Hi, the brands that buy finished aircraft from us keep asking for a foldable camera quadcopter for beginners, something a teenager pulls out of a backpack and flies in the garden or the living room. I want one airframe we can sell to all of them, about 100,000 a year.

Folded, with its battery in, it has to fit a 200 × 145 × 115 mm pocket. Aim for 195 g ready to fly; 250 g is the hard limit because of registration. It should fly ten minutes on a charge at the 44 W that lively flying takes, and charge in under three hours from the USB Micro-B lead we already pack. Users swap the battery by hand and must not get it in upside down. The 1080p picture goes to a phone over Wi-Fi, and the pilot tilts the view from level to straight down in flight. Keep the camera 10 mm off flat ground whatever its tilt. The front needs the three-lens look that sells, but we only pay for one that films. It should hold its place indoors and sense obstacles ahead; that sensor gets knocked about, so people must be able to change it without tools. Propellers get changed with a screwdriver. Beginners crash: a foot must take 15 N, straight up or sideways, with nothing broken, though things may give way if they can be pushed back. Dry air, up to 40 °C.

Cost aim is 22 dollars at our gate, without the handset. We have our own moulding, stamping and assembly lines and a toolroom, and regular suppliers for castings, extrusions, turned and milled parts, sheet metal, springs, fasteners, rubber, foam, printed prototypes, circuit boards, motors and cells.

# The design

**What the mass and the ten minutes ask of the rotors**

I add up the mass first: shells and covers 56 g, battery pack 49, boards 17, four arms with legs and stators 56, four rotors 20, camera 11, obstacle sensor 8. That is 217 g, and with leads and loose screws I count on 222 g. Each rotor then lifts 0.222 × 9.81 / 4 = 0.54 N in hover.

A 138 mm propeller sweeps 0.015 m², so the ideal hover power is about 2.1 W a rotor, 8.4 W in all. A 100 mm propeller would need 138/100 times as much, 11.7 W, out of the same battery. I take the large one.

Ten minutes at 44 W is 7.3 Wh. One lithium polymer cell of 3.7 V and 2000 mAh holds 7.4 Wh and weighs 36 g. Two smaller cells in series would halve the current, but they need balancing and a charger that steps 5 V up. One cell charges through a cheap step-down converter, so the cost aim settles it. The price is current: about 21 A at full throttle, hence the 30 A blade connector.

**Folding four arms past each other**

The arms can fold over each other or end to end. From the pod's underside to the top of the blade screws is 27 mm, so stacked arms would put one pair that much higher, on longer legs of its own. End to end, all four lie at one height and share one leg and one cover.

That limits the arm's length. The pivots stand at x = ±53.5 and y = ±69, and each arm folds through 132° until it lies beside the fuselage. With 51.5 mm from pivot to rotor, the folded motors are 36 mm apart and the pods' end tabs clear each other by about 5 mm. Beyond about 54 mm they would touch.

A one-piece propeller does not fit this. Laid along the arm it reaches 69 mm past a motor whose neighbour is 36 mm away; laid across, it sticks out of the pocket. So each blade has its own hinge on the motor's bell, is flung straight by the spin, and lies back along the arm for packing. A shoulder screw holds it, and a screwdriver changes it.

**An arm that holds in flight and gives way in a crash**

A landing of 15 N at the foot, square to the arm and 54.5 mm from the pivot, puts 0.82 N m on the fold. A lock that held this in both directions would pass it all into the arm and the shell. I let the arm fold instead. A sprung acetal plunger in the arm's root rides a greased track in the lower shell and drops into a notch at each end.

In the notch the spring is pressed 2.8 mm at 4.4 N/mm, so it gives 12 N. On a 30° flank at 7.4 mm radius that is 12 × tan 30° × 7.4 = 51 N mm, against the motor's peak reaction of 14 N mm. Each notch lies 0.5 mm past its stop, so the plunger keeps pressing the arm against the stop and takes up the play.

Pushed the other way, the arm bears on the edge of the lug's window with about 90 N at a 9 mm lever. A block thickens the wall there to about 2 mm.

The arm is an ABS channel with 1.1 mm walls, 19 mm wide at the root and 9.5 high. An open channel twists easily, so two crosses of ribs and a spine run inside it. I estimate 20 to 38 MPa in a sliding landing, close to what ABS stands, so this must be tested.

**Motors**

The motor is a bought 1503 outrunner of 4000 rpm/V. It gives 60 / (2π × 4000) = 2.4 mN m per ampere, so 14 mN m at 6 A. With blades taken as 55% efficient, hover needs 2.1 W / 0.55 = 3.8 W at the shaft, which at an estimated 6,800 rpm is 5.4 mN m, against 9 rated. Two ball bearings in the base carry the 2 mm shaft. Four M1.6 screws hold the base from below.

**One shell that carries everything**

The fuselage parts at z = 54. The upper shell carries the arms' pivot posts, the main board, the lamps and the button; the lower one closes the lugs from below with eight screws, four of them into the posts. The main board floats in four rubber grommets, to soften the rotor vibration that its gyroscope feels.

At 100,000 aircraft and 400,000 legs a year, moulding is the only sensible process for the housings. ABS serves for shells, arms, legs and brackets, with 1.0 to 1.2 mm walls and 1° of draft. Thread-forming screws go straight into it, without inserts, for cost. Lenses and windows are polycarbonate, blades polypropylene. The blade screws are cold headed and nickel plated, the detent springs coiled from wire, the cell's pad and the barometer's foam die-cut.

**A camera that looks down without touching down**

The housing turns through 90° between two cheeks of a bracket under the chin. A 2 g servo sits inside it, with its output pressed into the left cheek. Even 11 g at 10 mm is only 1.1 N mm, against 7 rated. The legs hold the tilt axis at z = 32.5. The housing's lower front corner swings at 18.7 mm, so it comes down to 13.8 mm above the ground. One lens films; two tinted domes complete the look. A second small camera in the belly watches the ground to hold position.

**A sensor that pulls off, a battery that goes in one way**

A sensor inside the nose would mean opening the shells to change it. Mine stands on the deck as a small turret with two hooks and a four-pin plug, and should pull off with about 25 N. It looks forward only. Black walls screen the receiver from the emitter's light. They close on the sensor's board from above and below, and the board runs forward to 0.2 mm from the rib that parts the two windows; 0.9 mm shorter, it would leave a slot of about 1 mm at its front edge. Beside the board's right edge a slot of about 2 × 0.85 mm stays open behind the emitter; it leads to the back of the head, from where light can reach the receiver only by reflection, so this must be tested.

The battery pack slides into a tunnel from the tail, and a tongue in its floor snaps into the belly. Its lower edges are bevelled by 2.4 mm, the upper ones by only 0.5, so two keys in the tunnel's mouth refuse it upside down.

**Leads through a turning joint**

Each motor's three 0.9 mm leads run down the hollow arm and rise through an eye 6.3 mm from the pivot axis. Ribs of both shells clamp them in the lug, 24 mm inboard of that axis, and folding changes the distance from eye to clamp by less than 5 mm. They are soldered to the main board, which saves a plug and socket for each motor.

**Assembly and service**

The arms are built first, each with motor, detent, cover and leg. The upper shell takes its lenses from outside, then lies on its back for button, boards and arms. The lower shell comes with camera, tunnel and Wi-Fi module; the leads between them lie in loops, so they connect with the shells apart. Then come the eight screws, turret, blades and battery. A leg changes with two screws.

**Check against the brief**

- Pocket 200 × 145 × 115: met, about 180 × 130 × 101 folded, over blades, camera and battery grip.
- 195 g: missed, about 222 g by estimate. The 27 g too many are nearly half of the shells and covers, more than walls of 1.0 to 1.2 mm can give, and the ten minutes need the whole cell; so before release the buyer must accept 222 g, or 27 g must come off, which the model still carries. 250 g: met on the same estimate.
- Ten minutes at 44 W: 7.4 Wh against 7.3, with no reserve, and at 12 A a cell gives less than its rated energy. Unless the supplier's discharge curve shows 7.3 Wh at that current, a larger cell must go in, and its mass counts against the 250 g; then to be tested.
- Charge under three hours: 2 Ah at 1 A is two hours plus the taper; to be tested. Micro-B socket: met, but it sits at the pack's inner end, so the pack comes out to charge.
- Battery by hand, one way up: met.
- 1080p over Wi-Fi: met by the bought modules. Tilt from level to straight down: met, 90°.
- Camera 10 mm off the ground: met, 13.8 mm at the worst tilt.
- Three-lens look with one that films: met.
- Holding place indoors, and sensing ahead: to be tested.
- Sensor changed without tools: to be tested, as the 25 N pull is an estimate. Propellers with a screwdriver: met.
- 15 N on a foot: to be tested both ways. For the push straight up, the stress in leg, arm and pivot post has yet to be worked out, and ribs or walls thickened where it comes too high. The detent does not hold a sideways landing in the folding direction; the arm folds and is pushed back.
- 40 °C: to be tested. I estimate the inertial sensor at 64 °C in air of 40, against its limit of 85. The cell, commonly limited to 60 °C, may govern: its heating over ten minutes at 12 A must be worked out, and if it gets too hot, the pack needs more vents or a cell of lower resistance.
- 22 dollars: not costed, so open until parts, moulds and assembly are priced. The single cell, soldered leads, screws without inserts and shared legs and covers serve it.

Two more weak spots: thrust is only about 1.8 times the weight once the cell is down to 3.7 V, and I estimate the arm's first resonance at 147 Hz, which the rotors reach at 8,800 rpm, above hover but within their range. Both need a flight test; if the climb is weak, mass must come off, and if the arms shake, they need stiffer ribs or the blades finer balancing.

design.py (build123d, millimetres) builds the pieces and their assembly, and ends with product, the parts list, where each made piece names the folder of its shop programs. Its other words: bodies: what moves as one, the first standing still; joins: how the copies of a body hold; joints: a tree, each at 0 in the pose drawn; after: joints that move first; holds_by: the pair that keeps a setting, or hand, or load; stops: copies that meet at the end of a range; followers: pushed along until they touch; springs: their two ends; cables: drawn only; order: each copy with the way it comes from, and how far; show: about six seconds of the product at work; comes_out: pulls right out; limbs: a latch, tab or flap that bends as part of its piece; yearly: how many are made in a year; spec: the ratings, loads, sizes and flows of such a product; drives: what moves each axis; tools: tool points with their payload; balances: it walks, flies, swims or balances. Part 1 of 3:

FILE: design.py
"""Folding camera quadcopter. The nose points to -y; the left side is +x."""

import functools
import math

from build123d import *


# Mouldings
WALL = 1.1
THIN = 1.0  # wall of the small housings
PLATE = 1.2  # flat covers
RIB, DEEP_RIB = 0.9, 1.25
DRAFT = 1.0
RIB_DRAFT = 0.6
PLAY = 0.25
SCAR = 0.5  # room for a cut gate where another piece meets it

# Thread-forming screws: thread, length, pilot, clearance hole, head, boss
SHELL_SCREW, SHELL_SCREW_L, SHELL_PILOT, SHELL_CLEAR, SHELL_HEAD, SHELL_BOSS = 1.7, 6, 1.4, 2.0, 3.2, 3.7
SMALL_SCREW, SMALL_SCREW_L, SMALL_PILOT, SMALL_CLEAR, SMALL_HEAD, SMALL_BOSS = 1.4, 5, 1.15, 1.7, 2.7, 3.1
SHORT_SCREW_L = 4
LONG_SCREW_L = 12
BOARD_SCREW_L, BOARD_SCREW_HEAD, BOARD_SCREW_PITCH = 8, 5, 0.64  # with a washer head

# Fuselage
SEAM = 54
NOSE_RIM = [(0, -86), (13, -85.4), (21.5, -82.8), (28.5, -77.2), (32.4, -68), (33.8, -55), (34, -42), (33.7, -25)]
NOSE_RINGS = [(0, 52, 52), (0.2, 56, 58), (0.6, 59.8, 63.5), (1.8, 62.9, 67.3), (4.2, 65.2, 70), (7.5, 66.8, 71.8), (12, 68.2, 73.3)]  # inset, height at the tip, height at the shoulder
SHOULDER = [(38, -35.6), (22, -27.2)]  # the slanted rear face of the shoulder, in plan
BAND = [(0, -86.5), (13, -85.9), (21.8, -83.3), (28.9, -77.6), (32.8, -68), (32, -55)]
BAND_TOP = 56.8
DECK = [(-92, 63.8), (-80, 66.4), (-60, 69.1), (-36, 70.9), (-10, 71.3), (20, 70.6), (45, 69.1), (80, 66.6)]  # y and z of the crown line
DECK_RADIUS, DECK_EDGE = 170, 1.2
BROW = [(-92, 62.9), (-80, 66.0), (-60, 69.9), (-44, 71.7), (-22, 72.3)]
BROW_RADII = (210, 210, 190, 150, 120)
BROW_PLAN = [(6.8, -90), (8.4, -62), (10.2, -40.6), (42, -19), (42, -90)]
BROW_SLOPE = 40
WAIST, WAIST_LEAN, TAIL, TAIL_RADIUS = 26.4, 6, 75.5, 13
LEDGE, LEDGE_FROM, LEDGE_TO = 29.3, -36, 41
BLOCK_TOP, BLOCK_PLAN = 66, [(23, 28), (30.9, 28), (30.9, 49.5), (26.2, 55.5), (23, 55.5)]  # at the root of each rear lug
CAP_D, CAP_X, CAP_Y, CAP_TOP = 10.6, 17.2, (45.2, 63.8), 69.4
STRIP_HALF, STRIP_LINE = 10.4, [(30, 71.4), (40, 69.0), (50, 66.9), (62, 65.9), (80, 64.9)]  # the sunk strip between the caps
SCOOP_HALF, SCOOP_LINE = 7.8, [(49, 67.4), (64, 63.9)]
GRILLE_SLOTS, GRILLE_PITCH, GRILLE_WIDE, GRILLE_Y = 7, 2.1, 1.05, (49.8, 57.2)
EYE = [(17.2, -82.8), (20.2, -84), (25.5, -81), (29.2, -73.5), (29.4, -66.5), (28.4, -62.3), (26.2, -60.9), (23.4, -64.8), (21, -71), (18.6, -77.6)]
EYE_SEAT, EYE_SEAT_UP = (19.7, -82.3, 61.9), (0.11, -0.23, 1)  # the land that the lens lies on
EYE_RINGS = [(-0.2, 52, 52), (0, 56, 58), (0.4, 59.9, 63.6), (1.6, 63.1, 67.5), (4, 65.3, 69.9), (7.5, 66.2, 71.2), (14, 66.3, 71.7)]
EYE_WALL, EYE_LAND = 1.4, 1.6
SPRUE_PAD = (0, 5, 71.8)
BUTTON_D, BUTTON_Y, BUTTON_TOP = 11.7, -35.6, 71.1
BUTTON_SEAT, BUTTON_PLAY = 68.6, 0.3  # so that the shell never holds the switch down

# Lugs and folds
PIVOT_X, PIVOT_Y = 53.5, 69
ARM_ANGLE, ARM_LENGTH, FOLD = 34, 51.5, 132
LUG_RADIUS, LUG_FLARE, LUG_LENGTH, LUG_TOP, LUG_BOTTOM = 10.3, 2, 44, 64, 46.2
LUG_RECESS_D, LUG_RECESS_DEEP = 5.5, 2.3
ARM_TOP, ARM_BOTTOM = 59.5, 50
FORK_TOP, FORK_BOTTOM = ARM_TOP + 0.1, ARM_BOTTOM - 0.2
OPEN_STOP, FOLDED_STOP = -5, -22.4  # ends of the lug's two windows, along the arm from the pivot
STOP_BLOCK = (-7, -9.9, -8.4)  # behind the open stop: its far end and its two sides
POST_D, POST_END, POST_SEAT_D = 6, 49.3, 8
LUG_SCREW = (-19, -5.5)
LEAD_EYE_D, LEAD_EYE_RADIUS, LEAD_EYE_ANGLE = 3.4, 6.3, 180 - FOLD / 2  # the leads leave the arm upward, inside the lug and clear of the stops
PHASE_LEAD, LEAD_GRIP, LEAD_CLAMP = 0.9, 0.7, (-24, 0.8, 56)  # a rib of each shell squeezes the motor's three silicone leads to the grip, here
DETENT_RADIUS, TRACK_BORE, TRACK_D, DETENT_LIFT, NOTCH_FLANK = 7.4, 12.2, 16.4, 0.8, 30  # the track is greased; it lets the arm fold in a crash
NOTCH_PAST = 0.5  # each notch lies so far beyond its stop: the plunger stays on the flank and presses the arm against the stop
PLUNGER_D, PLUNGER_SHOULDER, PLUNGER_TOP, PLUNGER_WALL, PLUNGER_PLAY, PLUNGER_NOSE = 5.4, 51.5, 57, 0.9, 0.2, (2.4, 1.8)  # nose: width and radius
PLUNGER_FLAT = (PLUNGER_D + PLUNGER_PLAY) / 2 - SCAR  # from its axis: the gate lies on this flat
SPRING_D, SPRING_WIRE, SPRING_COILS, SPRING_FREE = 3.4, 0.5, 6, 8.8  # 12 N in a notch, 16 N on the track

# Arms
ARM_ROOT, ARM_TIP = 9.6, 8.4  # half widths
ARM_CHAMFER, ARM_WALL_END = 1, -0.5
BRACES = [(10.2, 27, 52.3), (27, 43.4, 53)]  # crosses of ribs keep the channel from twisting: from, to, and the edge that the leads pass under
COVER_FROM, COVER_TO, COVER_SCREWS, COVER_HEAD, COVER_RIBS = 4.5, 42.2, (14.2, 35.4), ARM_BOTTOM + 1.3, (18.6, 35.4)
POD_RADIUS, POD_TOP, COLLAR_RADIUS, COLLAR_TOP, WELL_RADIUS = 12.6, 64.8, 10.5, 66.8, 9.45
DIMPLE_AT, DIMPLE_PITCH, DIMPLE_ACROSS, DIMPLE_SIZE = 27, 6, 5.6, (3, 1.1)
TAB_WIDE, TAB_OUT, TAB_TOP, TAB_RIB_TOP, TAB_BOTTOM = 4.4, 15.4, 54.6, 57.4, 48
LEG_PLATE, LEG_PEG_AT, LEG_PEG_D, LEG_SCREW_ACROSS, POD_RIBS = 2.2, 13.4, 1.5, 8, (20, 90, 133)  # the leg's plate bears on ribs at these angles
LEG_TOP, LEG_FOOT = (-7.5, 10.4, 4.7), (-1, 6.9, 2.9)  # inner edge, outer edge and half width, from the motor's axis
SOLE_HIGH, SOLE_INSET = 1.3, 0.7

# Motor 1503 and propeller
MOTOR_SEAT, MOTOR_HIGH, BELL_D = 61.3, 11, 18
MOTOR_BASE_D, MOTOR_BASE, MOTOR_HOLES, MOTOR_SCREW, MOTOR_SCREW_L, MOTOR_SCREW_PITCH = 16, 2, 9, 1.6, 4, 0.35
MOTOR_SCREW_HEAD, MOTOR_BOSS_D, MOTOR_BOSS = 4.2, 4.8, 2.1  # washer heads on bosses, tightened to 0.03 N m
STATOR_D, STATOR_FROM, STATOR_HIGH, TEETH, POLES, AIR_GAP = 15, 3.7, 3, 9, 12, 0.2
SHAFT_D, BEARING_D, BEARING_HIGH, BEARING_TUBE_D, BEARING_TUBE, BELL_CAP, BELL_RELIEF = 2, 4, 2, 5.2, 8, 2.7, 0.5
BLADE_PIVOT, BLADE_EYE_D, BLADE_EYE_HIGH = 5.4, 6.2, 3.7
BLADE_ROWS = [(1.8, 4.4, 0.3, 2.0, 2.6), (5.6, 8.3, 2.0, 2.3, 1.7), (10, 12.4, 4.0, 2.7, 1.35), (15, 15, 5.2, 2.8, 1.2), (22, 16.2, 5.3, 2.6, 1.1), (31, 16.2, 4.3, 2.4, 1.05),
              (41, 14.9, 2.9, 2.4, 1), (50, 12.6, 1.8, 2.6, 0.95), (57.5, 9.6, 1.0, 2.7, 0.9), (63.8, 6, 0.5, 2.8, 0.85)]  # from the pivot: distance, chord, rise, middle height, thickness
BLADE_EDGE, BLADE_CAMBER, BLADE_SWING, BLADE_PLAY = 0.55, 0.04, 130, 0.2
PROPELLER_ANGLE = {1: 122, -1: 54}  # by hand: 1 turns counter-clockwise
BLADE_SCREW_HEAD, BLADE_SCREW_HEAD_HIGH, BLADE_SCREW_SHOULDER, BLADE_SCREW_THREAD, BLADE_SCREW_THREAD_L, BLADE_SCREW_PITCH = 5, 0.9, 3, 2, 2.7, 0.4

# Camera: sizes from its tilt axis
TILT_Y, TILT_Z, TILT = -84.5, 32.5, 90
CAMERA_FRONT, CAMERA_BACK = 11.5, -10
FACE_OUTLINE = [(10.2, -14.7, 1.2), (10.5, -2.4, 3), (13.4, 5.2, 2), (9.8, 9.5, 2)]
SPLIT_OUTLINE = [(12.6, -15, 1.8), (12.9, -3.4, 3), (15.2, 5.3, 2), (11.5, 11.2, 2)]
BACK_OUTLINE = [(11.8, -11.6, 1.8), (12.1, -3, 3), (13.6, 4.2, 2), (10.2, 8, 2)]
FACE_BORDER, FACE_FORK, FACE_BAR = 0.9, -1, 1.2  # the rim round the face, and the Y that parts its three panes
LENS_LOW, LENS_D = (0, -8), 6
DUMMY_LENSES, DUMMY_D = [(6.2, 4.2), (-6.2, 4.2)], 4
FACE_SPRUE_D = 1.2  # behind the face and behind each dummy lens
MODULE, MODULE_HOLDER, MODULE_BOARD, MODULE_BARREL = 8, 4.1, 0.8, 2.1
SERVO_X, SERVO_Y, SERVO_HALF, SERVO_BOSS, SERVO_OUT, SERVO_SHAFT, SERVO_FLAT = (-6, 10), (-12, 4.2), 4.1, 11.2, 14.7, 3.9, 1.5
TRUNNION_D, TRUNNION_END = 7, 11.6
CAMERA_SCREWS, CAMERA_SLOT = [(0, 7.4), (-9, -9.6)], (-10.8, -2.8, -4.5, 2)  # the slot passes the ribbon with its width along the tilt axis, beside the servo's leads
RIBBON_WIDE, RIBBON_X, SERVO_LEADS_X = 4, -8.4, -4.6
SERVO_TIGHT = 0.025  # interference on each side: the spline is pressed into its socket, and the housing's ribs pinch the case
CHEEK_INSIDE, CHEEK_STEPS = 15.5, [(8.4, 20.4), (7.2, 22.3), (5.7, 23.8)]  # radius, and how far out
YOKE_OUT, YOKE_LOW, YOKE_HIGH, YOKE_POST = 19.8, -5.6, 3, (12.5, 19.2, 11)
BOX_FRONT, BOX_BACK, BOX_OUT, BOX_TOP = 16, 35, 16.4, LUG_BOTTOM - TILT_Z
BOX_TIE = (26.8, 1.6)  # the screw that closes the bracket, sunk in its left side
BOX_BEAD, BOX_BEAD_D = (35, -6.4), 3.2  # along the box's lower rear edge
BOX_SCREWS, BOX_SLOT, BOX_MOUTH = (20.2, 31.8), (23.4, 27.4, 11.5), (5.5, 10)

# Turret
BASE_FOOT = [(15.6, -18, 15), (17.2, 17.5, 3), (13, 22.6, 2)]
BASE_CROWN = [(11.3, -13.4, 11), (11.6, 18.6, 2), (10, 20.4, 1.5)]
BASE_SKIRT, BASE_TOP = 72, 79
NECK_Y, NECK_RADIUS, NECK_WELL, NECK_WELL_FLOOR = -2, 7.9, 10, 77.4
BASE_STEPS, BASE_STEP_Y = [(15.9, 74), (14.7, 75.5), (13.5, 77)], (-3, 6)  # half width and height of the ribs on its sides
SKIRT_NOTCHES, SKIRT_NOTCH_WIDE = (-8, 4.6), 1.6
HEAD_HALF, HEAD_FRONT, HEAD_BACK, HEAD_BOTTOM, HEAD_SPLIT, HEAD_TOP, HEAD_CHAMFER = 13, -6.3, 15.5, 84, 92.5, 101, 3.5  # the head is fixed on its neck and looks forward only
HEAD_EAR, HEAD_EAR_Y, HEAD_EAR_LOW, HEAD_RIB_Y, HEAD_RIB_TOP = 15, (1.8, 11), 86.8, (-2.5, 13.5), 94.6
BIG_EYE, SMALL_EYE, BIG_BEZEL, SMALL_BEZEL = (4.3, 93, 13), (-6.3, 91.8, 4.6), 1.6, 0.8  # x, z, diameter
BAFFLE_X, BAFFLE_Y = -3.2, 0.5  # black walls beside and behind the emitter keep its light from the receiver

NECK_SCREWS, NECK_WIRES = [(3.2, 2.2), (-3.2, 2.2)], (2.2, -3.8, -2)
NECK_SPRUE, NECK_SPRUE_D = (0, NECK_Y + 6), 2  # its scar stands in a hole of the head's floor
HOOK = [(7.95, 76.6), (8.08, 66.56), (8.9, 66), (8.9, 65.7), (8, 64.2), (6.95, 64.2), (6.35, 83.5), (7.1, 83.5), (7.1, 76.6)]  # ramped both ways: the turret pulls off with about 25 N
HOOK_WIDE, HOOK_WINDOW, HOOK_OPENING, HOOK_SEAT = 6, 9.3, 8.2, 66.5
PEG_D, PEG_Y, PEG_END = 4, -12.5, 68.5  # peg and plug keys take a side knock off the hooks and the pins
HEADER_Y, HEADER_PITCH, HEADER_PINS, HEADER_OUT, HEADER_TAIL, SOCKET_HIGH, KEY = 11.5, 2.54, 4, 6, 3, 8.5, (5.05, 6.25, 1.8, 69.7)  # 2.54 mm pin header; the keys end above its socket
TURRET_BOARD, TURRET_BOARD_Z = (10, -4.5, 13.8), 90.4  # half width, front, back; the front closes the slot between the baffles

# Lower shell
BELLY, BELLY_FRONT, BELLY_LEAN, BELLY_EDGE = 35, -50, 5, 3.5
BELLY_FLOOR = BELLY + WALL
BELLY_PLAN = [(LEDGE - 0.1, BELLY_FRONT, 6), (LEDGE - 0.1, 42, 20), (WAIST - 0.3, 60, 20), (WAIST - 1.5, TAIL - 0.2, 11)]
CHIN_RINGS = [(-0.2, SEAM + 2), (0.7, 51.5), (2.4, 48.4), (5, LUG_BOTTOM)]  # inset, height
SIDE_PANELS = [(-42, -7.7, -13, 38.5), (-5.4, -1.3, -2.6, 46), (30, 41, 37.6, 45.5)]  # front, back at the top, back at the foot, foot
SEAM_RIBS, NOSE_RIB_X = (-20, 10, 28), 8
HATCH, HATCH_OPENING, HATCH_SCREWS, FLOW_Y = (14, -44.8, -13.6), (11, -38, -20.4), (-41.6, -16.8), -29.2
WIFI_Y, WIFI_Z, WIFI_SIZE, WIFI_HOLES = -33, 43, (36, 18), 15.5

# Battery and its tunnel
PACK_HALF, PACK_FRONT, PACK_BACK, PACK_BOTTOM, PACK_SPLIT, PACK_TOP = 19, -9, 83, BELLY_FLOOR + 0.1, 45, 50.8  # its end stands out of the tail
GRIP_RIBS, GRIP_WIDE, GRIP_HIGH = (76.2, 78.8), 1.2, 0.7  # round that end; those underneath are the latch's thumb pad
PACK_BEVEL, PACK_KEYS = 2.4, (17.8, 18.9, 62, 69.5)  # only the bevelled lower edges pass the keys in the tunnel's mouth
CELL_SIZE, CELL_FRONT = (34, 58, 9.5), 12.5
PAD_Y, PAD_SIZE, PAD_THICK = 31, (30, 32, 3), 2  # size: width, length, corner radius
LATCH_HALF, LATCH_ROOT, LATCH_TIP, LATCH_WINDOW, BARB, LATCH_PLAY, LATCH_LIFT = 8.5, 52, 80, (9.5, 60, 68.5), 0.9, 0.4, 4
LATCH_THICK, LATCH_STOP = (1.7, 1.3), (71.8, 39.1)  # at root and tip, for 4 N on the pad; y and z of the lid's wall that stops the tongue short of the cell
TUNNEL_HALF, TUNNEL_END, TUNNEL_TOP, TUNNEL_WALL, TUNNEL_GUSSET = PACK_HALF + PLAY, 56, PACK_TOP + PLAY, 1.25, 10.5
ROOF_SCREWS = [(side * 21.4, y) for side in (1, -1) for y in (-2, 40)]
BLADES_Z, BLADES_PITCH, CONNECTOR = 44.5, 5, (11, 7, 5)  # two-pin blade connector: width, length, height
LEAD_IN = 0.6  # of the socket's slots: more than the pack's play in the tunnel
CONTACT_Y, CONTACT_HALF, PLUG_BASE = PACK_FRONT - 2, 10, 2
CHARGE_BOARD, CHARGE_Z, CHARGE_SCREWS, USB_X = (16.5, -7.7, 9.5), 41, [(-13.2, -4.4), (13.2, 6.2)], 11.6  # USB Micro-B socket

# Boards in the upper shell
BOARD, SMALL_BOARD = 1.0, 0.8
VOLTS, MOTOR_AMPS = 3.7, 6
MAIN_BOARD, MAIN_Z, MAIN_TONGUE = (21, -51.5, 37.5), 60, (4, 56)
MAIN_SCREWS = [(side * 17.5, y) for side in (1, -1) for y in (-48, 34)]
GROMMET_D, GROMMET_HOLE, GROMMET_FLANGE, GROMMET_SQUEEZED = 6.5, 4, 1.2, 1  # the board floats in four of them, with rubber over, under and inside it
SPACER_D, SPACER_BORE, SPACER_L = 2.5, 1.8, BOARD + 2 * GROMMET_SQUEEZED  # the screws tighten on spacers, which set the squeeze
SWITCH_SIDE, SWITCH_BODY, SWITCH_HIGH, SWITCH_KNOB, SWITCH_TRAVEL = 6, 3.5, 5, 3.5, 0.25
PHASE_X, PHASE_Y, PHASE_PITCH = 19.3, {-1: -33, 1: 19}, 7.7  # the middle one of each motor's three holes
SUPPLY_HOLES, SUPPLY_Y, LEAD_HOLE, PIN_HOLE, POWER_HOLE = 3.5, -20, 0.6, 1.0, 1.9
BAROMETER, FOAM_SIZE, FOAM_THICK, FOAM_POCKET_RIM = (-11, 6), (6, 6, 1.5), 4, 62.6  # dry open-cell foam, which a pocket of the shell holds on the sensor
LIGHT_BOARD, LIGHT_Z, LIGHT_SCREWS, LIGHT_LED = [(20.5, -78.5, 2), (25.5, -71, 2), (25.5, -66.5, 1)], 57.5, [(9, -72.5), (-9, -72.5)], (21.5, -71)
LIGHT_LEADS, TURRET_LEADS = [(-1, -69), (1, -69)], [(x, 7) for x in (-3, -1, 1, 3)]
SIGNALS, SIGNAL_Y = {"Servo": (-8, 3), "Light": (0, 2), "WiFi": (8, 4)}, -43  # connectors under the board's front end: x and pins
SIGNAL_PITCH, SIGNAL_HOLE, SIGNAL_SOCKET, SIGNAL_MATED = 1.25, 0.5, (3, 3.2, 4.2), 5.7  # PicoBlade, upright: the socket's length beyond its pins, its width and its height
ANTENNA = (19, -3)  # the radio's wire
CHARGER, CHARGE_LED, VENT_SIZE, VENT_PITCH = (-11.2, 1.6), (-7.4, -4.6), (1.2, 7), 2.6
CELL_PADS = [(2.5, 5.6), (-2.5, 5.6), (-5.8, 6.4)]  # plus, minus, thermistor


def slope(degrees):
    return math.tan(math.radians(degrees))


def both_sides(half):
    """Corners of a symmetric outline, from those on its +x side."""
    return [*half, *((-c[0], *c[1:]) for c in reversed(half) if c[0])]


def rectangle(x0, x1, y0, y1, radius=0):
    return [(x0, y0, radius), (x1, y0, radius), (x1, y1, radius), (x0, y1, radius)]


def cross(long, wide):
    a, b = long / 2, wide / 2
    return [(x * c - y * s, x * s + y * c) for c, s in ((1, 0), (0, 1), (-1, 0), (0, -1)) for x, y in ((a, -b), (a, b), (b, b))]


def outline(corners, z=0.0, inset=0.0):
    """A closed wire at height z through corners (x, y, radius), moved inward by inset."""
    if sum(a[0] * b[1] - a[1] * b[0] for a, b in zip(corners, corners[1:] + corners[:1])) < 0:
        corners = corners[::-1]
    points, bends = [Vector(c[0], c[1], z) for c in corners], []
    for k, corner in enumerate(corners):
        come, go = (points[k] - points[k - 1]).normalized(), (points[(k + 1) % len(points)] - points[k]).normalized()
        turn = math.atan2(come.cross(go).Z, come.dot(go))
        tip = points[k] + Vector(0, 0, 1).cross(come + go) * (inset / (1 + come.dot(go)))
        radius = max(corner[2] - math.copysign(1, turn) * inset, 0.15) if corner[2:] and corner[2] else 0
        run = radius * math.tan(abs(turn) / 2)
        bends.append((tip - come * run, tip + (go - come).normalized() * (radius / math.cos(turn / 2) - radius), tip + go * run))
    edges = []
    for bend, following in zip(bends, bends[1:] + bends[:1]):
        if (bend[0] - bend[2]).length > 1e-6:
            edges.append(Edge.make_three_point_arc(*bend))
        edges.append(Edge.make_line(bend[2], following[0]))
    return Wire(edges)


def drafted(corners, z0, z1, draft=DRAFT, inset=0.0):
    """A prism that has this outline at z0 and narrows by its draft toward z1."""
    return Solid.make_loft([outline(corners, z0, inset), outline(corners, z1, inset + abs(z1 - z0) * slope(draft))], ruled=True)


def post(d, z0, z1, draft=RIB_DRAFT):
    """A round boss or core pin of diameter d at z0 that narrows by its draft toward z1."""
    along, high = Plane((0, 0, z0), x_dir=(1, 0, 0), z_dir=(0, 0, z1 - z0)), abs(z1 - z0)
    return Solid.make_cone(d / 2, d / 2 - high * slope(draft), high, along) if draft else Solid.make_cylinder(d / 2, high, along)


def turned(profile):
    """A solid of revolution about z, from corners (radius, z, corner radius)."""
    return Solid.revolve(Plane.XZ * Face(outline(profile)), 360, Axis.Z)


def curved(points, z):
    """A wire at height z: a curve through the points, closed by a straight line."""
    curve = Edge.make_spline([Vector(x, y, z(y) if callable(z) else z) for x, y in points], parameters=list(range(len(points))))
    return Wire([curve, Edge.make_line(curve @ 1, curve @ 0)])


def nose_ring(rim, inset, z):
    """The nose's outline, drawn in by inset."""
    (_, tip), (_, end), wide = rim[0], rim[-1], max(x for x, _ in rim)
    half = [(x * (1 - inset / wide), end + (y - end) * (1 - inset / (end - tip))) for x, y in rim]
    return curved([*((-x, y) for x, y in half[:0:-1]), *half], z)


def crowned(line, radii, drop=0.0):
    """All that lies under a surface which follows the line (y, z) and is arched across to these radii."""
    half, sections = 46, []
    for (y, z), radius in zip(line, radii):
        top, edge = z - drop, z - drop - radius + math.sqrt(radius**2 - half**2)
        arch = Edge.make_three_point_arc((half, y, edge), (0, y, top), (-half, y, edge))
        sections.append(Wire([arch, *Wire.make_polygon([(-half, y, edge), (-half, y, 40), (half, y, 40), (half, y, edge)], close=False).edges()]))
    return Solid.make_loft(sections)


def under_deck(drop=0.0):
    return crowned(DECK, [DECK_RADIUS] * len(DECK), drop)


def above(line, drop=0.0):
    """All that lies over a line (y, z), from side to side."""
    points = [Vector(-20, y, z - drop) for y, z in line]
    floor = Edge.make_spline(points) if len(points) > 2 else Edge.make_line(*points)
    rest = Wire.make_polygon([points[-1], (-20, line[-1][0], 80), (-20, line[0][0], 80), points[0]], close=False)
    return Solid.extrude(Face(Wire([floor, *rest.edges()])), (40, 0, 0))


def tongue(radius, z):
    """Plan of a lug, about its pivot: a round tip and two sides that flare toward the fuselage."""
    a = math.radians(LUG_FLARE)
    x, y = radius * math.sin(a), radius * math.cos(a)
    root = y + (LUG_LENGTH + x) * math.tan(a)
    return Wire([Edge.make_three_point_arc((x, -y, z), (radius, 0, z), (x, y, z)), *Wire.make_polygon([(x, y, z), (-LUG_LENGTH, root, z), (-LUG_LENGTH, -root, z), (x, -y, z)], close=False).edges()])


CORNERS = {"front left": (1, -1), "front right": (-1, -1), "rear left": (1, 1), "rear right": (-1, 1)}


def hand(corner):
    """1 where the arm folds counter-clockwise and its rotor turns clockwise; -1 on the other diagonal."""
    return -corner[0] * corner[1]


def pivot(corner):
    """Frame of an arm: its origin under the pivot, x along the arm."""
    a = math.radians(ARM_ANGLE)
    return Location((corner[0] * PIVOT_X, corner[1] * PIVOT_Y, 0), (0, 0, math.degrees(math.atan2(corner[1] * math.sin(a), corner[0] * math.cos(a)))))


def at_lugs(solid):
    """A feature of the front left lug at all four lugs; its +y is the side that the arm folds to."""
    return [pivot(c) * (solid if hand(c) > 0 else solid.mirror(Plane.XZ)) for c in CORNERS.values()]


def left_and_right(solid):
    return [solid, solid.mirror(Plane.YZ)]


@functools.cache
def nose(wall=0.0, lens=False):
    """The nose and its shoulders, less this wall, before the top is cut; or the crown of the eye lenses."""
    tip, shoulder = NOSE_RIM[0][1], SHOULDER[0][1]
    rise = lambda low, high: lambda y: low - 0.75 * wall + (high - low) * (y - tip) / (shoulder - tip)
    return Solid.make_loft([nose_ring(NOSE_RIM, inset + wall, rise(low, high)) for inset, low, high in (EYE_RINGS if lens else NOSE_RINGS)])


def shoulder_plan():
    return both_sides([(SHOULDER[0][0], -95), *SHOULDER])


def waist_plan():
    return both_sides([(WAIST, LEDGE_FROM), (WAIST, TAIL, TAIL_RADIUS)])


def lug(z, wall=0.0):
    """A lug from the seam to the height z, less this wall."""
    return Solid.make_loft([tongue(LUG_RADIUS - wall, SEAM), tongue(LUG_RADIUS - wall - abs(z - SEAM) * slope(DRAFT), z)], ruled=True)


def lug_window(z):
    """What the arm's root takes out of a lug, from the seam to the height z."""
    return drafted([(OPEN_STOP, -14), (14, -14), (14, 14), (FOLDED_STOP, 14), (FOLDED_STOP, 7), (OPEN_STOP, 7)], SEAM, z, RIB_DRAFT)


def tail_hollows(wall=0.0):
    """The sunk strip of the tail and the scoop of its grille, grown by this wall."""
    strip = drafted(rectangle(-STRIP_HALF, STRIP_HALF, 31, 79), 60, 75, -8, 0.7 - wall) & above(STRIP_LINE, wall)
    scoop = drafted(rectangle(-SCOOP_HALF, SCOOP_HALF, 44, SCOOP_LINE[1][0] - 1.3, 3), 60, 72, -8, 0.7 - wall) & above([SCOOP_LINE[0], (SCOOP_LINE[1][0] + 3, SCOOP_LINE[1][1] - 0.7)], wall)
    return [strip, scoop]


def cap_places():
    return [(side * CAP_X, y) for side in (1, -1) for y in CAP_Y]


def eye_seat(drop=0.0):
    """All that lies under the land of the left eye, or so far under it."""
    land = Plane(EYE_SEAT, x_dir=Vector(0, 1, 0).cross(Vector(EYE_SEAT_UP)), z_dir=EYE_SEAT_UP)
    return land * drafted(rectangle(-60, 60, -60, 60), -drop, -40, 0)


def eye_opening(gap=0.0, drop=0.0, draft=RIB_DRAFT):
    """The opening of the left eye down to its land, less this gap all round."""
    rings = []
    for z in (58, 74):
        points = [Vector(x, y, z) for x, y in EYE]
        outward = [(b - a).normalized().cross(Vector(0, 0, 1)) for a, b in zip(points[-1:] + points, points[1:] + points[:1])]
        inset = gap + (EYE_SEAT[2] - z) * slope(draft)
        rings.append(Wire([Edge.make_spline([p - n * inset for p, n in zip(points, outward)], periodic=True)]))
    return Solid.make_loft(rings, ruled=True) - eye_seat(drop)


@functools.cache
def upper_skin():
    with BuildPart() as top:
        add(crowned(BROW, BROW_RADII))
        add(Compound(left_and_right(drafted(BROW_PLAN, 68, 74, BROW_SLOPE, 0).fuse(drafted(BROW_PLAN, 68, 60, -BROW_SLOPE)))), mode=Mode.INTERSECT)
        add(under_deck())
    with BuildPart() as round_lug:
        add(lug(LUG_TOP))
        fillet(round_lug.edges().group_by(Axis.Z)[-1], 0.8)
    with BuildPart() as block:
        add(at_lugs(lug(BLOCK_TOP))[2] & drafted(BLOCK_PLAN, 62.5, BLOCK_TOP + 1, 3))
        chamfer(block.edges().group_by(Axis.Z)[-1].sort_by(Axis.X)[-2:], 0.8)
    with BuildPart() as cap:
        add(post(CAP_D + 0.3, 63, CAP_TOP, 2))
        fillet(cap.edges().group_by(Axis.Z)[-1], 0.6)
        add(post(CAP_D - 2.6, CAP_TOP, CAP_TOP - 0.2, 30), mode=Mode.SUBTRACT)
    with BuildPart() as skin:
        add(nose())
        add(drafted(shoulder_plan(), SEAM, 76), mode=Mode.INTERSECT)
        add(drafted(waist_plan(), SEAM, 76, WAIST_LEAN))
        add(top.part, mode=Mode.INTERSECT)
        fillet([edge for edge in skin.edges() if edge.bounding_box().min.Z > SEAM + 5 and edge.center().Y > 0], DECK_EDGE)
        add(Solid.make_loft([nose_ring(BAND, 0, SEAM), nose_ring(BAND, 0.2, BAND_TOP)], ruled=True))
        add(drafted(rectangle(-LEDGE, LEDGE, LEDGE_FROM, LEDGE_TO), SEAM, BAND_TOP, 3))
        add(at_lugs(round_lug.part))
        add(left_and_right(block.part))
        with Locations(*cap_places()):
            add(cap.part)
        add(tail_hollows(), mode=Mode.SUBTRACT)
    return skin.part


@functools.cache
def lower_skin():
    with BuildPart() as belly:
        add(drafted(both_sides(BELLY_PLAN), SEAM, BELLY, BELLY_LEAN))
        fillet(belly.edges().group_by(Axis.Z)[0], BELLY_EDGE)
    with BuildPart() as round_lug:
        add(lug(LUG_BOTTOM))
        fillet(round_lug.edges().group_by(Axis.Z)[0], 0.8)
    with BuildPart() as skin:
        add(Solid.make_loft([nose_ring(NOSE_RIM, inset, z) for inset, z in CHIN_RINGS]))
        add(drafted(shoulder_plan(), SEAM, 40), mode=Mode.INTERSECT)
        add(belly.part)
        for front, back, back_low, foot in SIDE_PANELS:
            top, low = rectangle(-LEDGE + 0.3, LEDGE - 0.3, front, back), rectangle(-LEDGE + 0.3, LEDGE - 0.3, front, back_low)
            add(Solid.make_loft([outline(top, 52), outline(low, foot, (52 - foot) * slope(RIB_DRAFT))], ruled=True))
        add(at_lugs(round_lug.part))
    return skin.part


def upper_room(wall):
    """The inside of the upper shell."""
    with BuildPart() as room:
        add(nose(wall))
        add(drafted(shoulder_plan(), SEAM, 76, inset=wall), mode=Mode.INTERSECT)
        add(drafted(waist_plan(), SEAM, 76, WAIST_LEAN, wall))
        add(under_deck(wall), mode=Mode.INTERSECT)
        add(drafted(rectangle(-LEDGE, LEDGE, LEDGE_FROM, LEDGE_TO), SEAM, BAND_TOP - wall, 3, wall))
        add(at_lugs(lug(LUG_TOP - wall, wall)))
        add(left_and_right(at_lugs(lug(BLOCK_TOP - wall, wall))[2] & drafted([(x - 4 * (x < WAIST - 2), y) for x, y in BLOCK_PLAN], 62.5, BLOCK_TOP, 3, wall)))
        with Locations(*cap_places()):
            add(post(CAP_D + 0.2 - 2 * wall, 64, CAP_TOP - 0.2 - wall, 2))
        add(tail_hollows(wall), mode=Mode.SUBTRACT)
    return room.part


def lug_recess():
    return post(LUG_RECESS_D, LUG_TOP, LUG_TOP - LUG_RECESS_DEEP, DRAFT) + post(POST_D - 2 * WALL, LUG_TOP, POST_END + SHELL_SCREW_L + WALL, DRAFT)


def stop_block(z):
    """Thickens the lug's wall where the open arm bears on it."""
    far, outside, inside = STOP_BLOCK
    return drafted(rectangle(far, OPEN_STOP - 0.03, outside, inside), z, SEAM, RIB_DRAFT)


def lead_clamp(z):
    along, across, high = LEAD_CLAMP
    return drafted(rectangle(along - 0.6, along + 0.6, across - 3, across + 3), z, high + math.copysign(LEAD_GRIP / 2, z - high), RIB_DRAFT)


def turret_openings():
    """In the deck, for the turret's hooks, its plug and its peg; they widen upward."""
    hooks, plug = HOOK_WIDE / 2 + PLAY, KEY[2] + PLAY / 2
    return [drafted(rectangle(-HOOK_OPENING, HOOK_OPENING, NECK_Y - hooks, NECK_Y + hooks, 0.2), HOOK_SEAT, 74, -DRAFT),
            drafted(rectangle(-KEY[1] - PLAY / 2, KEY[1] + PLAY / 2, HEADER_Y - plug, HEADER_Y + plug, 0.2), KEY[3], 74, -DRAFT),
            Pos(0, PEG_Y) * post(PEG_D + 0.1, PEG_END, 74, -DRAFT)]


def make_upper_shell():
    under_top, seat, half = LUG_TOP - WALL / 2, MAIN_Z + BOARD + GROMMET_SQUEEZED, FOAM_SIZE[0] / 2 + 0.1
    pocket = rectangle(-half, half, -half, half, 1)
    with BuildPart() as fork:  # inside each lug
        add(post(LUG_RECESS_D + 2 * WALL + 0.4, under_top, FORK_TOP))
        add(post(POST_D, FORK_TOP, POST_END))
        with PolarLocations(0, 3, -90, 180, endpoint=True):
            add(drafted(rectangle(3, LUG_RADIUS - 0.7, -RIB / 2, RIB / 2), under_top, FORK_TOP, RIB_DRAFT))
        add([stop_block(under_top), lead_clamp(under_top)])
        with Locations(LUG_SCREW):
            add(post(SHELL_BOSS + 0.2, under_top, SEAM))
            add(post(SHELL_PILOT, SEAM, LUG_TOP - 1.5 * WALL), mode=Mode.SUBTRACT)
        add(post(SHELL_PILOT, POST_END, POST_END + SHELL_SCREW_L), mode=Mode.SUBTRACT)
        add(post(SHELL_PILOT + 0.6, POST_END, POST_END + 0.3, 45), mode=Mode.SUBTRACT)
    with BuildPart() as hangers:  # under the deck
        with Locations(*MAIN_SCREWS):
            add([post(SHELL_BOSS + 0.5, 72, seat), drafted(cross(GROMMET_D, DEEP_RIB), 72, seat, RIB_DRAFT)])
            add(post(SHELL_PILOT, seat, seat - SPACER_L + BOARD_SCREW_L + 0.6), mode=Mode.SUBTRACT)
        with Locations(BAROMETER):
            add(drafted(pocket, 72, FOAM_POCKET_RIM, RIB_DRAFT, -DEEP_RIB))
            add(drafted(pocket, FOAM_POCKET_RIM, 72, RIB_DRAFT), mode=Mode.SUBTRACT)
            add(drafted(cross(FOAM_SIZE[0] + 1, DEEP_RIB), 72, MAIN_Z + BOARD + FOAM_THICK, RIB_DRAFT))
        with Locations(*LIGHT_SCREWS):
            add(post(SMALL_BOSS + 0.3, 72, LIGHT_Z + SMALL_BOARD))
            add(post(SMALL_PILOT, LIGHT_Z, LIGHT_Z + SMALL_SCREW_L + 2), mode=Mode.SUBTRACT)
        with Locations((0, BUTTON_Y)):
            add(post(BUTTON_D + 3, 72, BUTTON_SEAT))
        add(drafted(rectangle(-HOOK_OPENING, HOOK_OPENING, NECK_Y - HOOK_WIDE / 2, NECK_Y + HOOK_WIDE / 2, 0.2), 72, HOOK_SEAT, inset=-1.5))
        add(under_deck(WALL / 2), mode=Mode.INTERSECT)
    with BuildPart() as eye_socket:
        add(eye_opening(-THIN, THIN))
        add(nose(WALL / 2), mode=Mode.INTERSECT)
        add(under_deck(WALL / 2), mode=Mode.INTERSECT)
        add(eye_opening(EYE_LAND, 2 * THIN), mode=Mode.SUBTRACT)
    with BuildPart() as shell:
        add(upper_skin())
        add(upper_room(WALL), mode=Mode.SUBTRACT)
        add(at_lugs(lug_window(FORK_TOP)), mode=Mode.SUBTRACT)
        add([*at_lugs(fork.part), hangers.part, *left_and_right(eye_socket.part)])
        with Locations(SPRUE_PAD[:2]):  # under the turret
            add(post(4.5, SPRUE_PAD[2] - THIN, SPRUE_PAD[2], 15))
        add([*at_lugs(lug_recess()), *left_and_right(eye_opening())], mode=Mode.SUBTRACT)
        with BuildSketch(Plane.XY.offset(MAIN_Z + 2)):
            with Locations((0, BUTTON_Y)):
                Circle(BUTTON_D / 2 + PLAY)
            with Locations((0, sum(GRILLE_Y) / 2)):
                with GridLocations(GRILLE_PITCH, 0, GRILLE_SLOTS, 1):
                    Rectangle(GRILLE_WIDE, GRILLE_Y[1] - GRILLE_Y[0])
        extrude(amount=12, mode=Mode.SUBTRACT)
        add(turret_openings(), mode=Mode.SUBTRACT)
    return shell.part


def make_left_eye():
    with BuildPart() as lens:
        add(nose(0, True))
        add(eye_opening(0.15, draft=0), mode=Mode.INTERSECT)
        add(nose(EYE_WALL, True), mode=Mode.SUBTRACT)
    return lens.part


def make_right_eye():
    with BuildPart() as lens:
        add(make_left_eye().mirror(Plane.YZ))
    return lens.part


BUTTON_FLANGE = BUTTON_SEAT - BUTTON_PLAY
SWITCH_TOP = MAIN_Z + BOARD + SWITCH_HIGH


def make_power_button():
    radius = BUTTON_D / 2
    with BuildPart() as button:
        add(turned([(0, BUTTON_TOP), (radius, BUTTON_TOP, 0.4), (radius, BUTTON_FLANGE), (radius + 1.2, BUTTON_FLANGE), (radius + 1.2, BUTTON_FLANGE - PLATE),
                    (radius - THIN, BUTTON_FLANGE - PLATE), (radius - THIN - 0.05, BUTTON_TOP - 1.3), (1.05, BUTTON_TOP - 1.3), (1, SWITCH_TOP), (0, SWITCH_TOP)]))
        with BuildSketch(Plane.XY.offset(BUTTON_TOP)):  # the sunk ring and bar that a fingertip finds it by
            Circle(3.2)
            Circle(2.3, mode=Mode.SUBTRACT)
            with Locations((0, -3)):
                Rectangle(2.6, 4, mode=Mode.SUBTRACT)
            with Locations((0, -1.8)):
                Rectangle(0.9, 3.6)
        extrude(amount=-0.3, mode=Mode.SUBTRACT)
    return button.part


def lower_room(wall):
    """The inside of the lower shell; it runs on above the seam."""
    with BuildPart() as belly:
        add(drafted(both_sides(BELLY_PLAN), SEAM + 2, BELLY + wall, BELLY_LEAN, wall - 2 * slope(BELLY_LEAN)))
        fillet(belly.edges().group_by(Axis.Z)[0], BELLY_EDGE - wall)
    with BuildPart() as room:
        add(Solid.make_loft([nose_ring(NOSE_RIM, inset + wall, z + wall) for inset, z in CHIN_RINGS]))
        add(drafted(shoulder_plan(), SEAM + 2, 40, inset=wall), mode=Mode.INTERSECT)
        add(belly.part)
        add(at_lugs(lug(LUG_BOTTOM + wall, wall)))
    return room.part


def tunnel_mouth():
    return drafted(rectangle(-TUNNEL_HALF, TUNNEL_HALF, TUNNEL_END, 82), BELLY_FLOOR, SEAM + 1, -RIB_DRAFT)


PIVOT_HEAD, LUG_HEAD = POST_END - 1.3, SEAM - WALL
NOSE_Z = FORK_BOTTOM - DETENT_LIFT + PLUNGER_NOSE[1]  # the axis of the plunger's nose
NOTCH_FLOOR = NOSE_Z - PLUNGER_NOSE[1] / math.cos(math.radians(NOTCH_FLANK)) - NOTCH_PAST * slope(NOTCH_FLANK)
NOTCH_HALF = (FORK_BOTTOM - NOTCH_FLOOR) / slope(NOTCH_FLANK)


def lug_counterbores():
    wide = SHELL_HEAD + 0.6
    return [post(wide, LUG_BOTTOM, PIVOT_HEAD), Pos(*LUG_SCREW) * post(wide, LUG_BOTTOM, LUG_HEAD)]


def box_screw_places():
    return [(0, TILT_Y + x) for x in BOX_SCREWS]


def make_lower_shell():
    in_lug, in_belly = LUG_BOTTOM + WALL / 2, BELLY + WALL / 2
    with BuildPart() as fork:  # inside each lug
        add(post(TRACK_D, in_lug, FORK_BOTTOM))
        add(post(TRACK_BORE, FORK_BOTTOM, in_lug), mode=Mode.SUBTRACT)
        for angle, past in ((0, -NOTCH_PAST), (FOLD, NOTCH_PAST)):
            with BuildSketch(Plane.YZ.rotated((0, 0, angle)).offset(DETENT_RADIUS)):
                Polygon((past, NOTCH_FLOOR), (past + NOTCH_HALF, FORK_BOTTOM), (past - NOTCH_HALF, FORK_BOTTOM), align=None)
            extrude(amount=PLUNGER_NOSE[0], both=True, mode=Mode.SUBTRACT)
        add(post(POST_SEAT_D, in_lug, FORK_BOTTOM))
        add(post(POST_D + 0.2, FORK_BOTTOM, POST_END, 10), mode=Mode.SUBTRACT)
        add([stop_block(in_lug), lead_clamp(in_lug)])
        with Locations(LUG_SCREW):
            add(post(SHELL_HEAD + 2.8, in_lug, SEAM))
    with BuildPart() as seam_ribs:  # they stand up inside the upper shell and locate it
        with Locations(*[(0, y) for y in SEAM_RIBS]):
            add(left_and_right(drafted(rectangle(LEDGE - 3.6, LEDGE - 1.05, -0.65, 0.65), BELLY, SEAM + 1.4, RIB_DRAFT)))
        add(left_and_right(drafted(rectangle(NOSE_RIB_X - 0.55, NOSE_RIB_X + 0.55, NOSE_RIM[0][1] + 1.6, NOSE_RIM[0][1] + 6.5), LUG_BOTTOM, SEAM + 1.4, RIB_DRAFT)))
        add(lower_room(WALL / 2), mode=Mode.INTERSECT)
    with BuildPart() as key:  # its top follows the pack's bevel
        inner, outer, front, back = PACK_KEYS
        top = lambda x: BELLY_FLOOR + x - (PACK_HALF - PACK_BEVEL) - PLAY
        with BuildSketch(Plane.XZ.offset(-back)):
            Polygon((inner, in_belly), (outer, in_belly), (outer, top(outer)), (inner, top(inner)), align=None)
        extrude(amount=back - front)
    with BuildPart() as tunnel:
        with BuildSketch(Plane.YZ.offset(CONTACT_HALF + 0.4)):  # a gusset backs the end wall, on which the pack stops
            Polygon((PACK_FRONT - TUNNEL_GUSSET, in_belly), (CONTACT_Y - 2, in_belly), (CONTACT_Y - 2, TUNNEL_TOP - 2), align=None)
        extrude(amount=TUNNEL_WALL)
        add(drafted(rectangle(CONTACT_HALF + 0.4, CONTACT_HALF + 0.4 + TUNNEL_WALL, -30, 0), in_belly, TUNNEL_TOP, RIB_DRAFT), mode=Mode.INTERSECT)
        add(drafted([(CONTACT_HALF, PACK_FRONT - TUNNEL_WALL), (TUNNEL_HALF + TUNNEL_WALL, PACK_FRONT - TUNNEL_WALL), (TUNNEL_HALF + TUNNEL_WALL, TUNNEL_END), (TUNNEL_HALF, TUNNEL_END),
                     (TUNNEL_HALF, PACK_FRONT), (CONTACT_HALF, PACK_FRONT)], in_belly, TUNNEL_TOP, RIB_DRAFT))
        add(drafted(rectangle(CONTACT_HALF - 1.3, CONTACT_HALF + 1.7, CONTACT_Y - BOARD - 1.4, PACK_FRONT), in_belly, TUNNEL_TOP, RIB_DRAFT))
        add(drafted(rectangle(0, CONTACT_HALF + 0.2, CONTACT_Y - BOARD - 0.1, CONTACT_Y + 0.1), in_belly, TUNNEL_TOP, -RIB_DRAFT), mode=Mode.SUBTRACT)
        with Locations(*ROOF_SCREWS[:2]):
            add(post(SMALL_BOSS + 0.4, in_belly, TUNNEL_TOP))
            add(post(SMALL_PILOT, TUNNEL_TOP, TUNNEL_TOP - SMALL_SCREW_L - 2), mode=Mode.SUBTRACT)
        add(key.part)
        with Locations((WIFI_HOLES, WIFI_Y)):
            add(post(SMALL_BOSS + 0.2, in_belly, WIFI_Z))
            add(post(SMALL_PILOT, WIFI_Z, BELLY_FLOOR + 0.5), mode=Mode.SUBTRACT)
    with BuildPart() as shell:
        add(lower_skin())
        add(lower_room(WALL), mode=Mode.SUBTRACT)
        add([*at_lugs(lug_window(FORK_BOTTOM)), tunnel_mouth()], mode=Mode.SUBTRACT)
        add([*at_lugs(fork.part), seam_ribs.part, *left_and_right(tunnel.part)])
        add([copy for bore in lug_counterbores() for copy in at_lugs(bore)], mode=Mode.SUBTRACT)
        add([copy for at in ((0, 0), LUG_SCREW) for copy in at_lugs(Pos(*at) * post(SHELL_CLEAR, LUG_BOTTOM, SEAM, 0))], mode=Mode.SUBTRACT)
        with Locations(*box_screw_places()):
            add(post(SHELL_BOSS, in_lug, LUG_BOTTOM + SHELL_SCREW_L - 0.4))
            add(post(SHELL_PILOT, LUG_BOTTOM, SEAM), mode=Mode.SUBTRACT)
        with Locations(*[(0, y) for y in HATCH_SCREWS]):
            add(post(SMALL_BOSS, in_belly, BELLY + SMALL_SCREW_L - 0.4))
            add(post(SMALL_PILOT, BELLY, WIFI_Z), mode=Mode.SUBTRACT)
        for half, front, back in (HATCH_OPENING, LATCH_WINDOW):
            add(drafted(rectangle(-half, half, front, back, 0.6), BELLY, BELLY_FLOOR, 0), mode=Mode.SUBTRACT)
        add(drafted(rectangle(-BOX_SLOT[2], BOX_SLOT[2], TILT_Y + BOX_SLOT[0], TILT_Y + BOX_SLOT[1], 1), LUG_BOTTOM, LUG_BOTTOM + WALL, 0), mode=Mode.SUBTRACT)
    return shell.part


def make_tunnel_roof():
    plan = both_sides([(CONTACT_HALF + 1.5, CONTACT_Y - 2.5, 1), (TUNNEL_HALF + 1.1, PACK_FRONT + 2, 1), (TUNNEL_HALF + 1.1, TUNNEL_END), (TUNNEL_HALF - 0.1, TUNNEL_END + 2), (TUNNEL_HALF - 0.1, TAIL - 1, 5)])
    with BuildPart() as roof:
        add(drafted(plan, TUNNEL_TOP, SEAM - 0.1))
        add(drafted(plan, TUNNEL_TOP + THIN, SEAM, -DRAFT, THIN + 0.05), mode=Mode.SUBTRACT)
        add(drafted(rectangle(-30, 30, -30, TUNNEL_END + 2), TUNNEL_TOP + THIN, SEAM, 0), mode=Mode.SUBTRACT)
        with BuildSketch(Plane.XY.offset(TUNNEL_TOP)):
            with Locations(*ROOF_SCREWS):
                RectangleRounded(5, 5, 1.8)
        extrude(amount=THIN)
        with BuildSketch(Plane.XY.offset(TUNNEL_TOP)):
            with Locations(*ROOF_SCREWS):
                Circle(SMALL_CLEAR / 2)
            with Locations((0, 31)):
                with GridLocations(17, 23.5, 2, 3):
                    RectangleRounded(13.5, 20, 3)
        extrude(amount=THIN, mode=Mode.SUBTRACT)
    return roof.part


def make_belly_cover():
    (half, front, back), opening = HATCH, rectangle(-HATCH_OPENING[0], HATCH_OPENING[0], *HATCH_OPENING[1:], 0.6)
    with BuildPart() as cover:
        add(drafted(rectangle(-half, half, front, back, 4), BELLY, BELLY - PLATE, 5))
        add(drafted(opening, BELLY, BELLY_FLOOR + 0.3, inset=0.15))
        add(drafted(opening, BELLY, BELLY_FLOOR + 0.3, 0, 0.15 + WALL), mode=Mode.SUBTRACT)
        with BuildSketch(Plane.XY.offset(BELLY)):
            with Locations((0, FLOW_Y)):
                Rectangle(MODULE + 0.2 + 2 * WALL, MODULE + 0.2 + 2 * WALL)
                Rectangle(MODULE + 0.2, MODULE + 0.2, mode=Mode.SUBTRACT)
        extrude(amount=2.5)
        with BuildSketch(Plane.XY.offset(BELLY)):
            with Locations((0, FLOW_Y)):
                Circle(LENS_D / 2 + 0.15)
                with GridLocations(15, 2.6, 2, 5):
                    SlotOverall(3.4, 1.2)
            with Locations(*[(0, y) for y in HATCH_SCREWS]):
                Circle(SMALL_CLEAR / 2)
        extrude(amount=-PLATE, mode=Mode.SUBTRACT)
    return cover.part


def arm_half(at):
    """Half the arm's width, so far from the pivot."""
    return ARM_ROOT - (ARM_ROOT - ARM_TIP) * at / ARM_LENGTH


def arm_plan():
    stop, pod = OPEN_STOP + 0.05, ARM_LENGTH - 6
    return [(stop, -arm_half(stop)), (pod, -arm_half(pod)), (pod, arm_half(pod)), (ARM_WALL_END, arm_half(ARM_WALL_END)), (ARM_WALL_END, 0), (stop, 0)]


def arm_room(wall):
    """The channel of an arm, open at its root, and the room under the motor."""
    ends = (OPEN_STOP - 2, ARM_LENGTH - 4)
    with BuildPart() as room:
        add(drafted([*((at, -arm_half(at)) for at in ends), *((at, arm_half(at)) for at in ends[::-1])], ARM_BOTTOM, ARM_TOP - wall, inset=wall))
        chamfer(room.edges().group_by(Axis.Z)[-1].sort_by(SortBy.LENGTH)[-2:], ARM_CHAMFER - 0.5 * wall)
        with Locations((ARM_LENGTH, 0)):
            add(post(2 * (POD_RADIUS - wall), ARM_BOTTOM, MOTOR_SEAT - wall, DRAFT))
    return room.part


def arm_bore():
    return post(POST_D + PLAY, ARM_TOP, ARM_BOTTOM) + post(POST_D + PLAY + 0.8, ARM_TOP, ARM_TOP - 0.5, 45)


def in_wall(at, side):
    return at, side * (arm_half(at) - 0.85)

# Ribs that lead a landing's load into the pivot sleeve and the plunger's boss: start, end, height of the edge
ARM_RIBS = [((0, -POST_D / 2), in_wall(0, -1), ARM_BOTTOM), ((2, POST_D / 2), in_wall(2, 1), BRACES[0][2]),
            ((DETENT_RADIUS, 0), (COVER_SCREWS[1], 0), BRACES[0][2]), (in_wall(BRACES[0][0], -1), in_wall(BRACES[0][0], 1), BRACES[0][2]),
            *((in_wall(near, side), in_wall(far, -side), edge) for near, far, edge in BRACES for side in (1, -1))]


def rib(start, end, z0, z1):
    """A straight rib between two points of the plan, from its root at z0 to its edge at z1."""
    run = Vector(end) - Vector(start)
    return Location(start, math.degrees(math.atan2(run.Y, run.X))) * drafted(rectangle(0, run.length, -DEEP_RIB / 2, DEEP_RIB / 2), z0, z1, RIB_DRAFT)


def arm_dimples():
    with BuildPart() as dimples:
        with BuildSketch(Plane.XY.offset(ARM_TOP - WALL)):
            with Locations((DIMPLE_AT, 0)):
                with GridLocations(DIMPLE_PITCH, 2 * DIMPLE_ACROSS, 3, 2):
                    RectangleRounded(*DIMPLE_SIZE, 0.2)
        extrude(amount=WALL)
    return dimples.part


def make_arm_a():
    """The arm that folds counter-clockwise: front left and rear right."""
    ceiling, floor, pocket = ARM_TOP - WALL / 2, MOTOR_SEAT - WALL / 2, PLUNGER_D + PLUNGER_PLAY
    with BuildPart() as pod:
        add(turned([(0, ARM_BOTTOM), (POD_RADIUS, ARM_BOTTOM), (POD_RADIUS - 0.25, POD_TOP, 0.8), (COLLAR_RADIUS, POD_TOP), (COLLAR_RADIUS - 0.05, COLLAR_TOP, 0.4),
                    (WELL_RADIUS + 0.1, COLLAR_TOP), (WELL_RADIUS, MOTOR_SEAT), (0, MOTOR_SEAT)]))
        add(drafted(rectangle(POD_RADIUS - 2, TAB_OUT, -TAB_WIDE / 2, TAB_WIDE / 2, 1.4), ARM_BOTTOM, TAB_TOP, 2))
        add(drafted(rectangle(POD_RADIUS - 2, TAB_OUT - 1.3, -1.2, 1.2, 0.6), TAB_TOP, TAB_RIB_TOP, 4))
    with BuildPart() as ribs:
        add([rib(start, end, floor, z) for start, end, z in ARM_RIBS])
        add(arm_room(WALL / 2), mode=Mode.INTERSECT)
    with BuildPart() as arm:
        add(drafted(arm_plan(), ARM_BOTTOM, ARM_TOP))
        chamfer(arm.edges().group_by(Axis.Z)[-1].sort_by(SortBy.LENGTH)[-2:], ARM_CHAMFER)
        add(post(2 * ARM_ROOT - 0.7, ARM_TOP - WALL, ARM_TOP, DRAFT))
        with Locations((ARM_LENGTH, 0)):
            add(pod.part)
        add(arm_room(WALL), mode=Mode.SUBTRACT)
        add(post(POST_D + 2.5, ceiling, ARM_BOTTOM))  # pivot sleeve
        add(drafted(rectangle(-2, DETENT_RADIUS + pocket / 2 + WALL, -pocket / 2 - WALL, pocket / 2 + WALL, pocket / 2 + 0.8), ceiling, ARM_BOTTOM + THIN, RIB_DRAFT))
        add(ribs.part)
        with Locations((DETENT_RADIUS, 0)):
            add([post(pocket, ARM_BOTTOM + THIN, ARM_TOP - WALL), post(pocket + 0.5, ARM_BOTTOM + THIN, ARM_BOTTOM + THIN + 0.3, 45)], mode=Mode.SUBTRACT)
        add([arm_bore(), arm_dimples()], mode=Mode.SUBTRACT)
        with Locations(*[(at, 0) for at in COVER_SCREWS]):
            add(post(SMALL_BOSS + 0.1, ceiling, COVER_HEAD + THIN))
            add(post(SMALL_PILOT, ARM_BOTTOM, ARM_TOP - WALL), mode=Mode.SUBTRACT)
        with Locations((ARM_LENGTH, 0)):
            with PolarLocations(MOTOR_HOLES / 2, 4, 45):
                add(post(MOTOR_BOSS_D, floor, MOTOR_SEAT - MOTOR_BOSS, DRAFT))
        for at in COVER_RIBS:  # the cover lies on them
            for side in (1, -1):
                add(drafted(rectangle(at - 0.55, at + 0.55, side * (arm_half(at) - 2.2), side * (arm_half(at) - 0.8)), ceiling, ARM_BOTTOM + THIN, RIB_DRAFT))
        with Locations(*[Location((ARM_LENGTH, 0, 0), (0, 0, side * angle)) for angle in POD_RIBS for side in (1, -1)]):
            add(drafted(rectangle(POD_RADIUS - 3.3, POD_RADIUS - 0.8, -0.55, 0.55), floor, ARM_BOTTOM + LEG_PLATE, RIB_DRAFT))
        with Locations((ARM_LENGTH, LEG_SCREW_ACROSS), (ARM_LENGTH, -LEG_SCREW_ACROSS)):
            add(post(SHELL_BOSS + 0.1, floor, ARM_BOTTOM + LEG_PLATE))
            add(post(SHELL_PILOT, ARM_BOTTOM, ARM_BOTTOM + SHELL_SCREW_L + 3), mode=Mode.SUBTRACT)
        with Locations((ARM_LENGTH + LEG_PEG_AT, 0)):
            add(post(LEG_PEG_D + 0.2, ARM_BOTTOM, TAB_TOP - 1.4, 0), mode=Mode.SUBTRACT)
        with BuildSketch(Plane.XY.offset(ARM_TOP - WALL)):
            with PolarLocations(LEAD_EYE_RADIUS, 1, LEAD_EYE_ANGLE):
                Circle(LEAD_EYE_D / 2)
        extrude(amount=WALL, mode=Mode.SUBTRACT)
        with BuildSketch(Plane.XY.offset(MOTOR_SEAT - MOTOR_BOSS)):
            with Locations((ARM_LENGTH, 0)):
                Circle(2.25)
                with PolarLocations(MOTOR_HOLES / 2, 4, 45):
                    Circle(MOTOR_SCREW / 2 + 0.15)
                with Locations((-7.2, 0)):
                    RectangleRounded(3, 4.8, 0.8)  # for the motor's leads
        extrude(amount=MOTOR_BOSS, mode=Mode.SUBTRACT)
    return arm.part


def make_arm_b():
    with BuildPart() as arm:
        add(make_arm_a().mirror(Plane.XZ))
    return arm.part


def cover_counterbores():
    return [Pos(at, 0) * post(SMALL_HEAD + 0.5, ARM_BOTTOM, COVER_HEAD) for at in COVER_SCREWS]


def make_arm_cover():
    inside = lambda at: arm_half(at) - WALL - 0.15
    wide, radius = PLUNGER_NOSE
    with BuildPart() as cover:
        with BuildSketch(Plane.XY.offset(ARM_BOTTOM)):
            Polygon((COVER_FROM, -inside(COVER_FROM)), (COVER_TO, -inside(COVER_TO)), (COVER_TO, inside(COVER_TO)), (COVER_FROM, inside(COVER_FROM)), align=None)
            with Locations((ARM_LENGTH, 0)):
                Circle(POD_RADIUS - WALL - 0.1, mode=Mode.SUBTRACT)
            with Locations((DETENT_RADIUS, 0)):  # passes the plunger's nose, clocks it, and keeps its shoulder in
                RectangleRounded(wide + PLAY, 2 * radius + 2 * PLAY, 0.4, mode=Mode.SUBTRACT)
        extrude(amount=THIN)
        with Locations(*[(at, 0) for at in COVER_SCREWS]):
            add(post(SMALL_HEAD + 2.3, ARM_BOTTOM + THIN, COVER_HEAD + THIN))
            add(post(SMALL_CLEAR, ARM_BOTTOM, ARM_TOP, 0), mode=Mode.SUBTRACT)
        add(cover_counterbores(), mode=Mode.SUBTRACT)
    return cover.part


def leg_section(z, inset=0.0):
    inner, outer, half = (foot + (top - foot) * z / ARM_BOTTOM for top, foot in zip(LEG_TOP, LEG_FOOT))
    return outline([(inner, -half, 2), (outer, -half, 1.3), (outer, half, 1.3), (inner, half, 2)], z, inset)


def leg_room(wall):
    return Solid.make_loft([leg_section(SOLE_HIGH + wall, wall), leg_section(ARM_BOTTOM + LEG_PLATE, wall)], ruled=True)
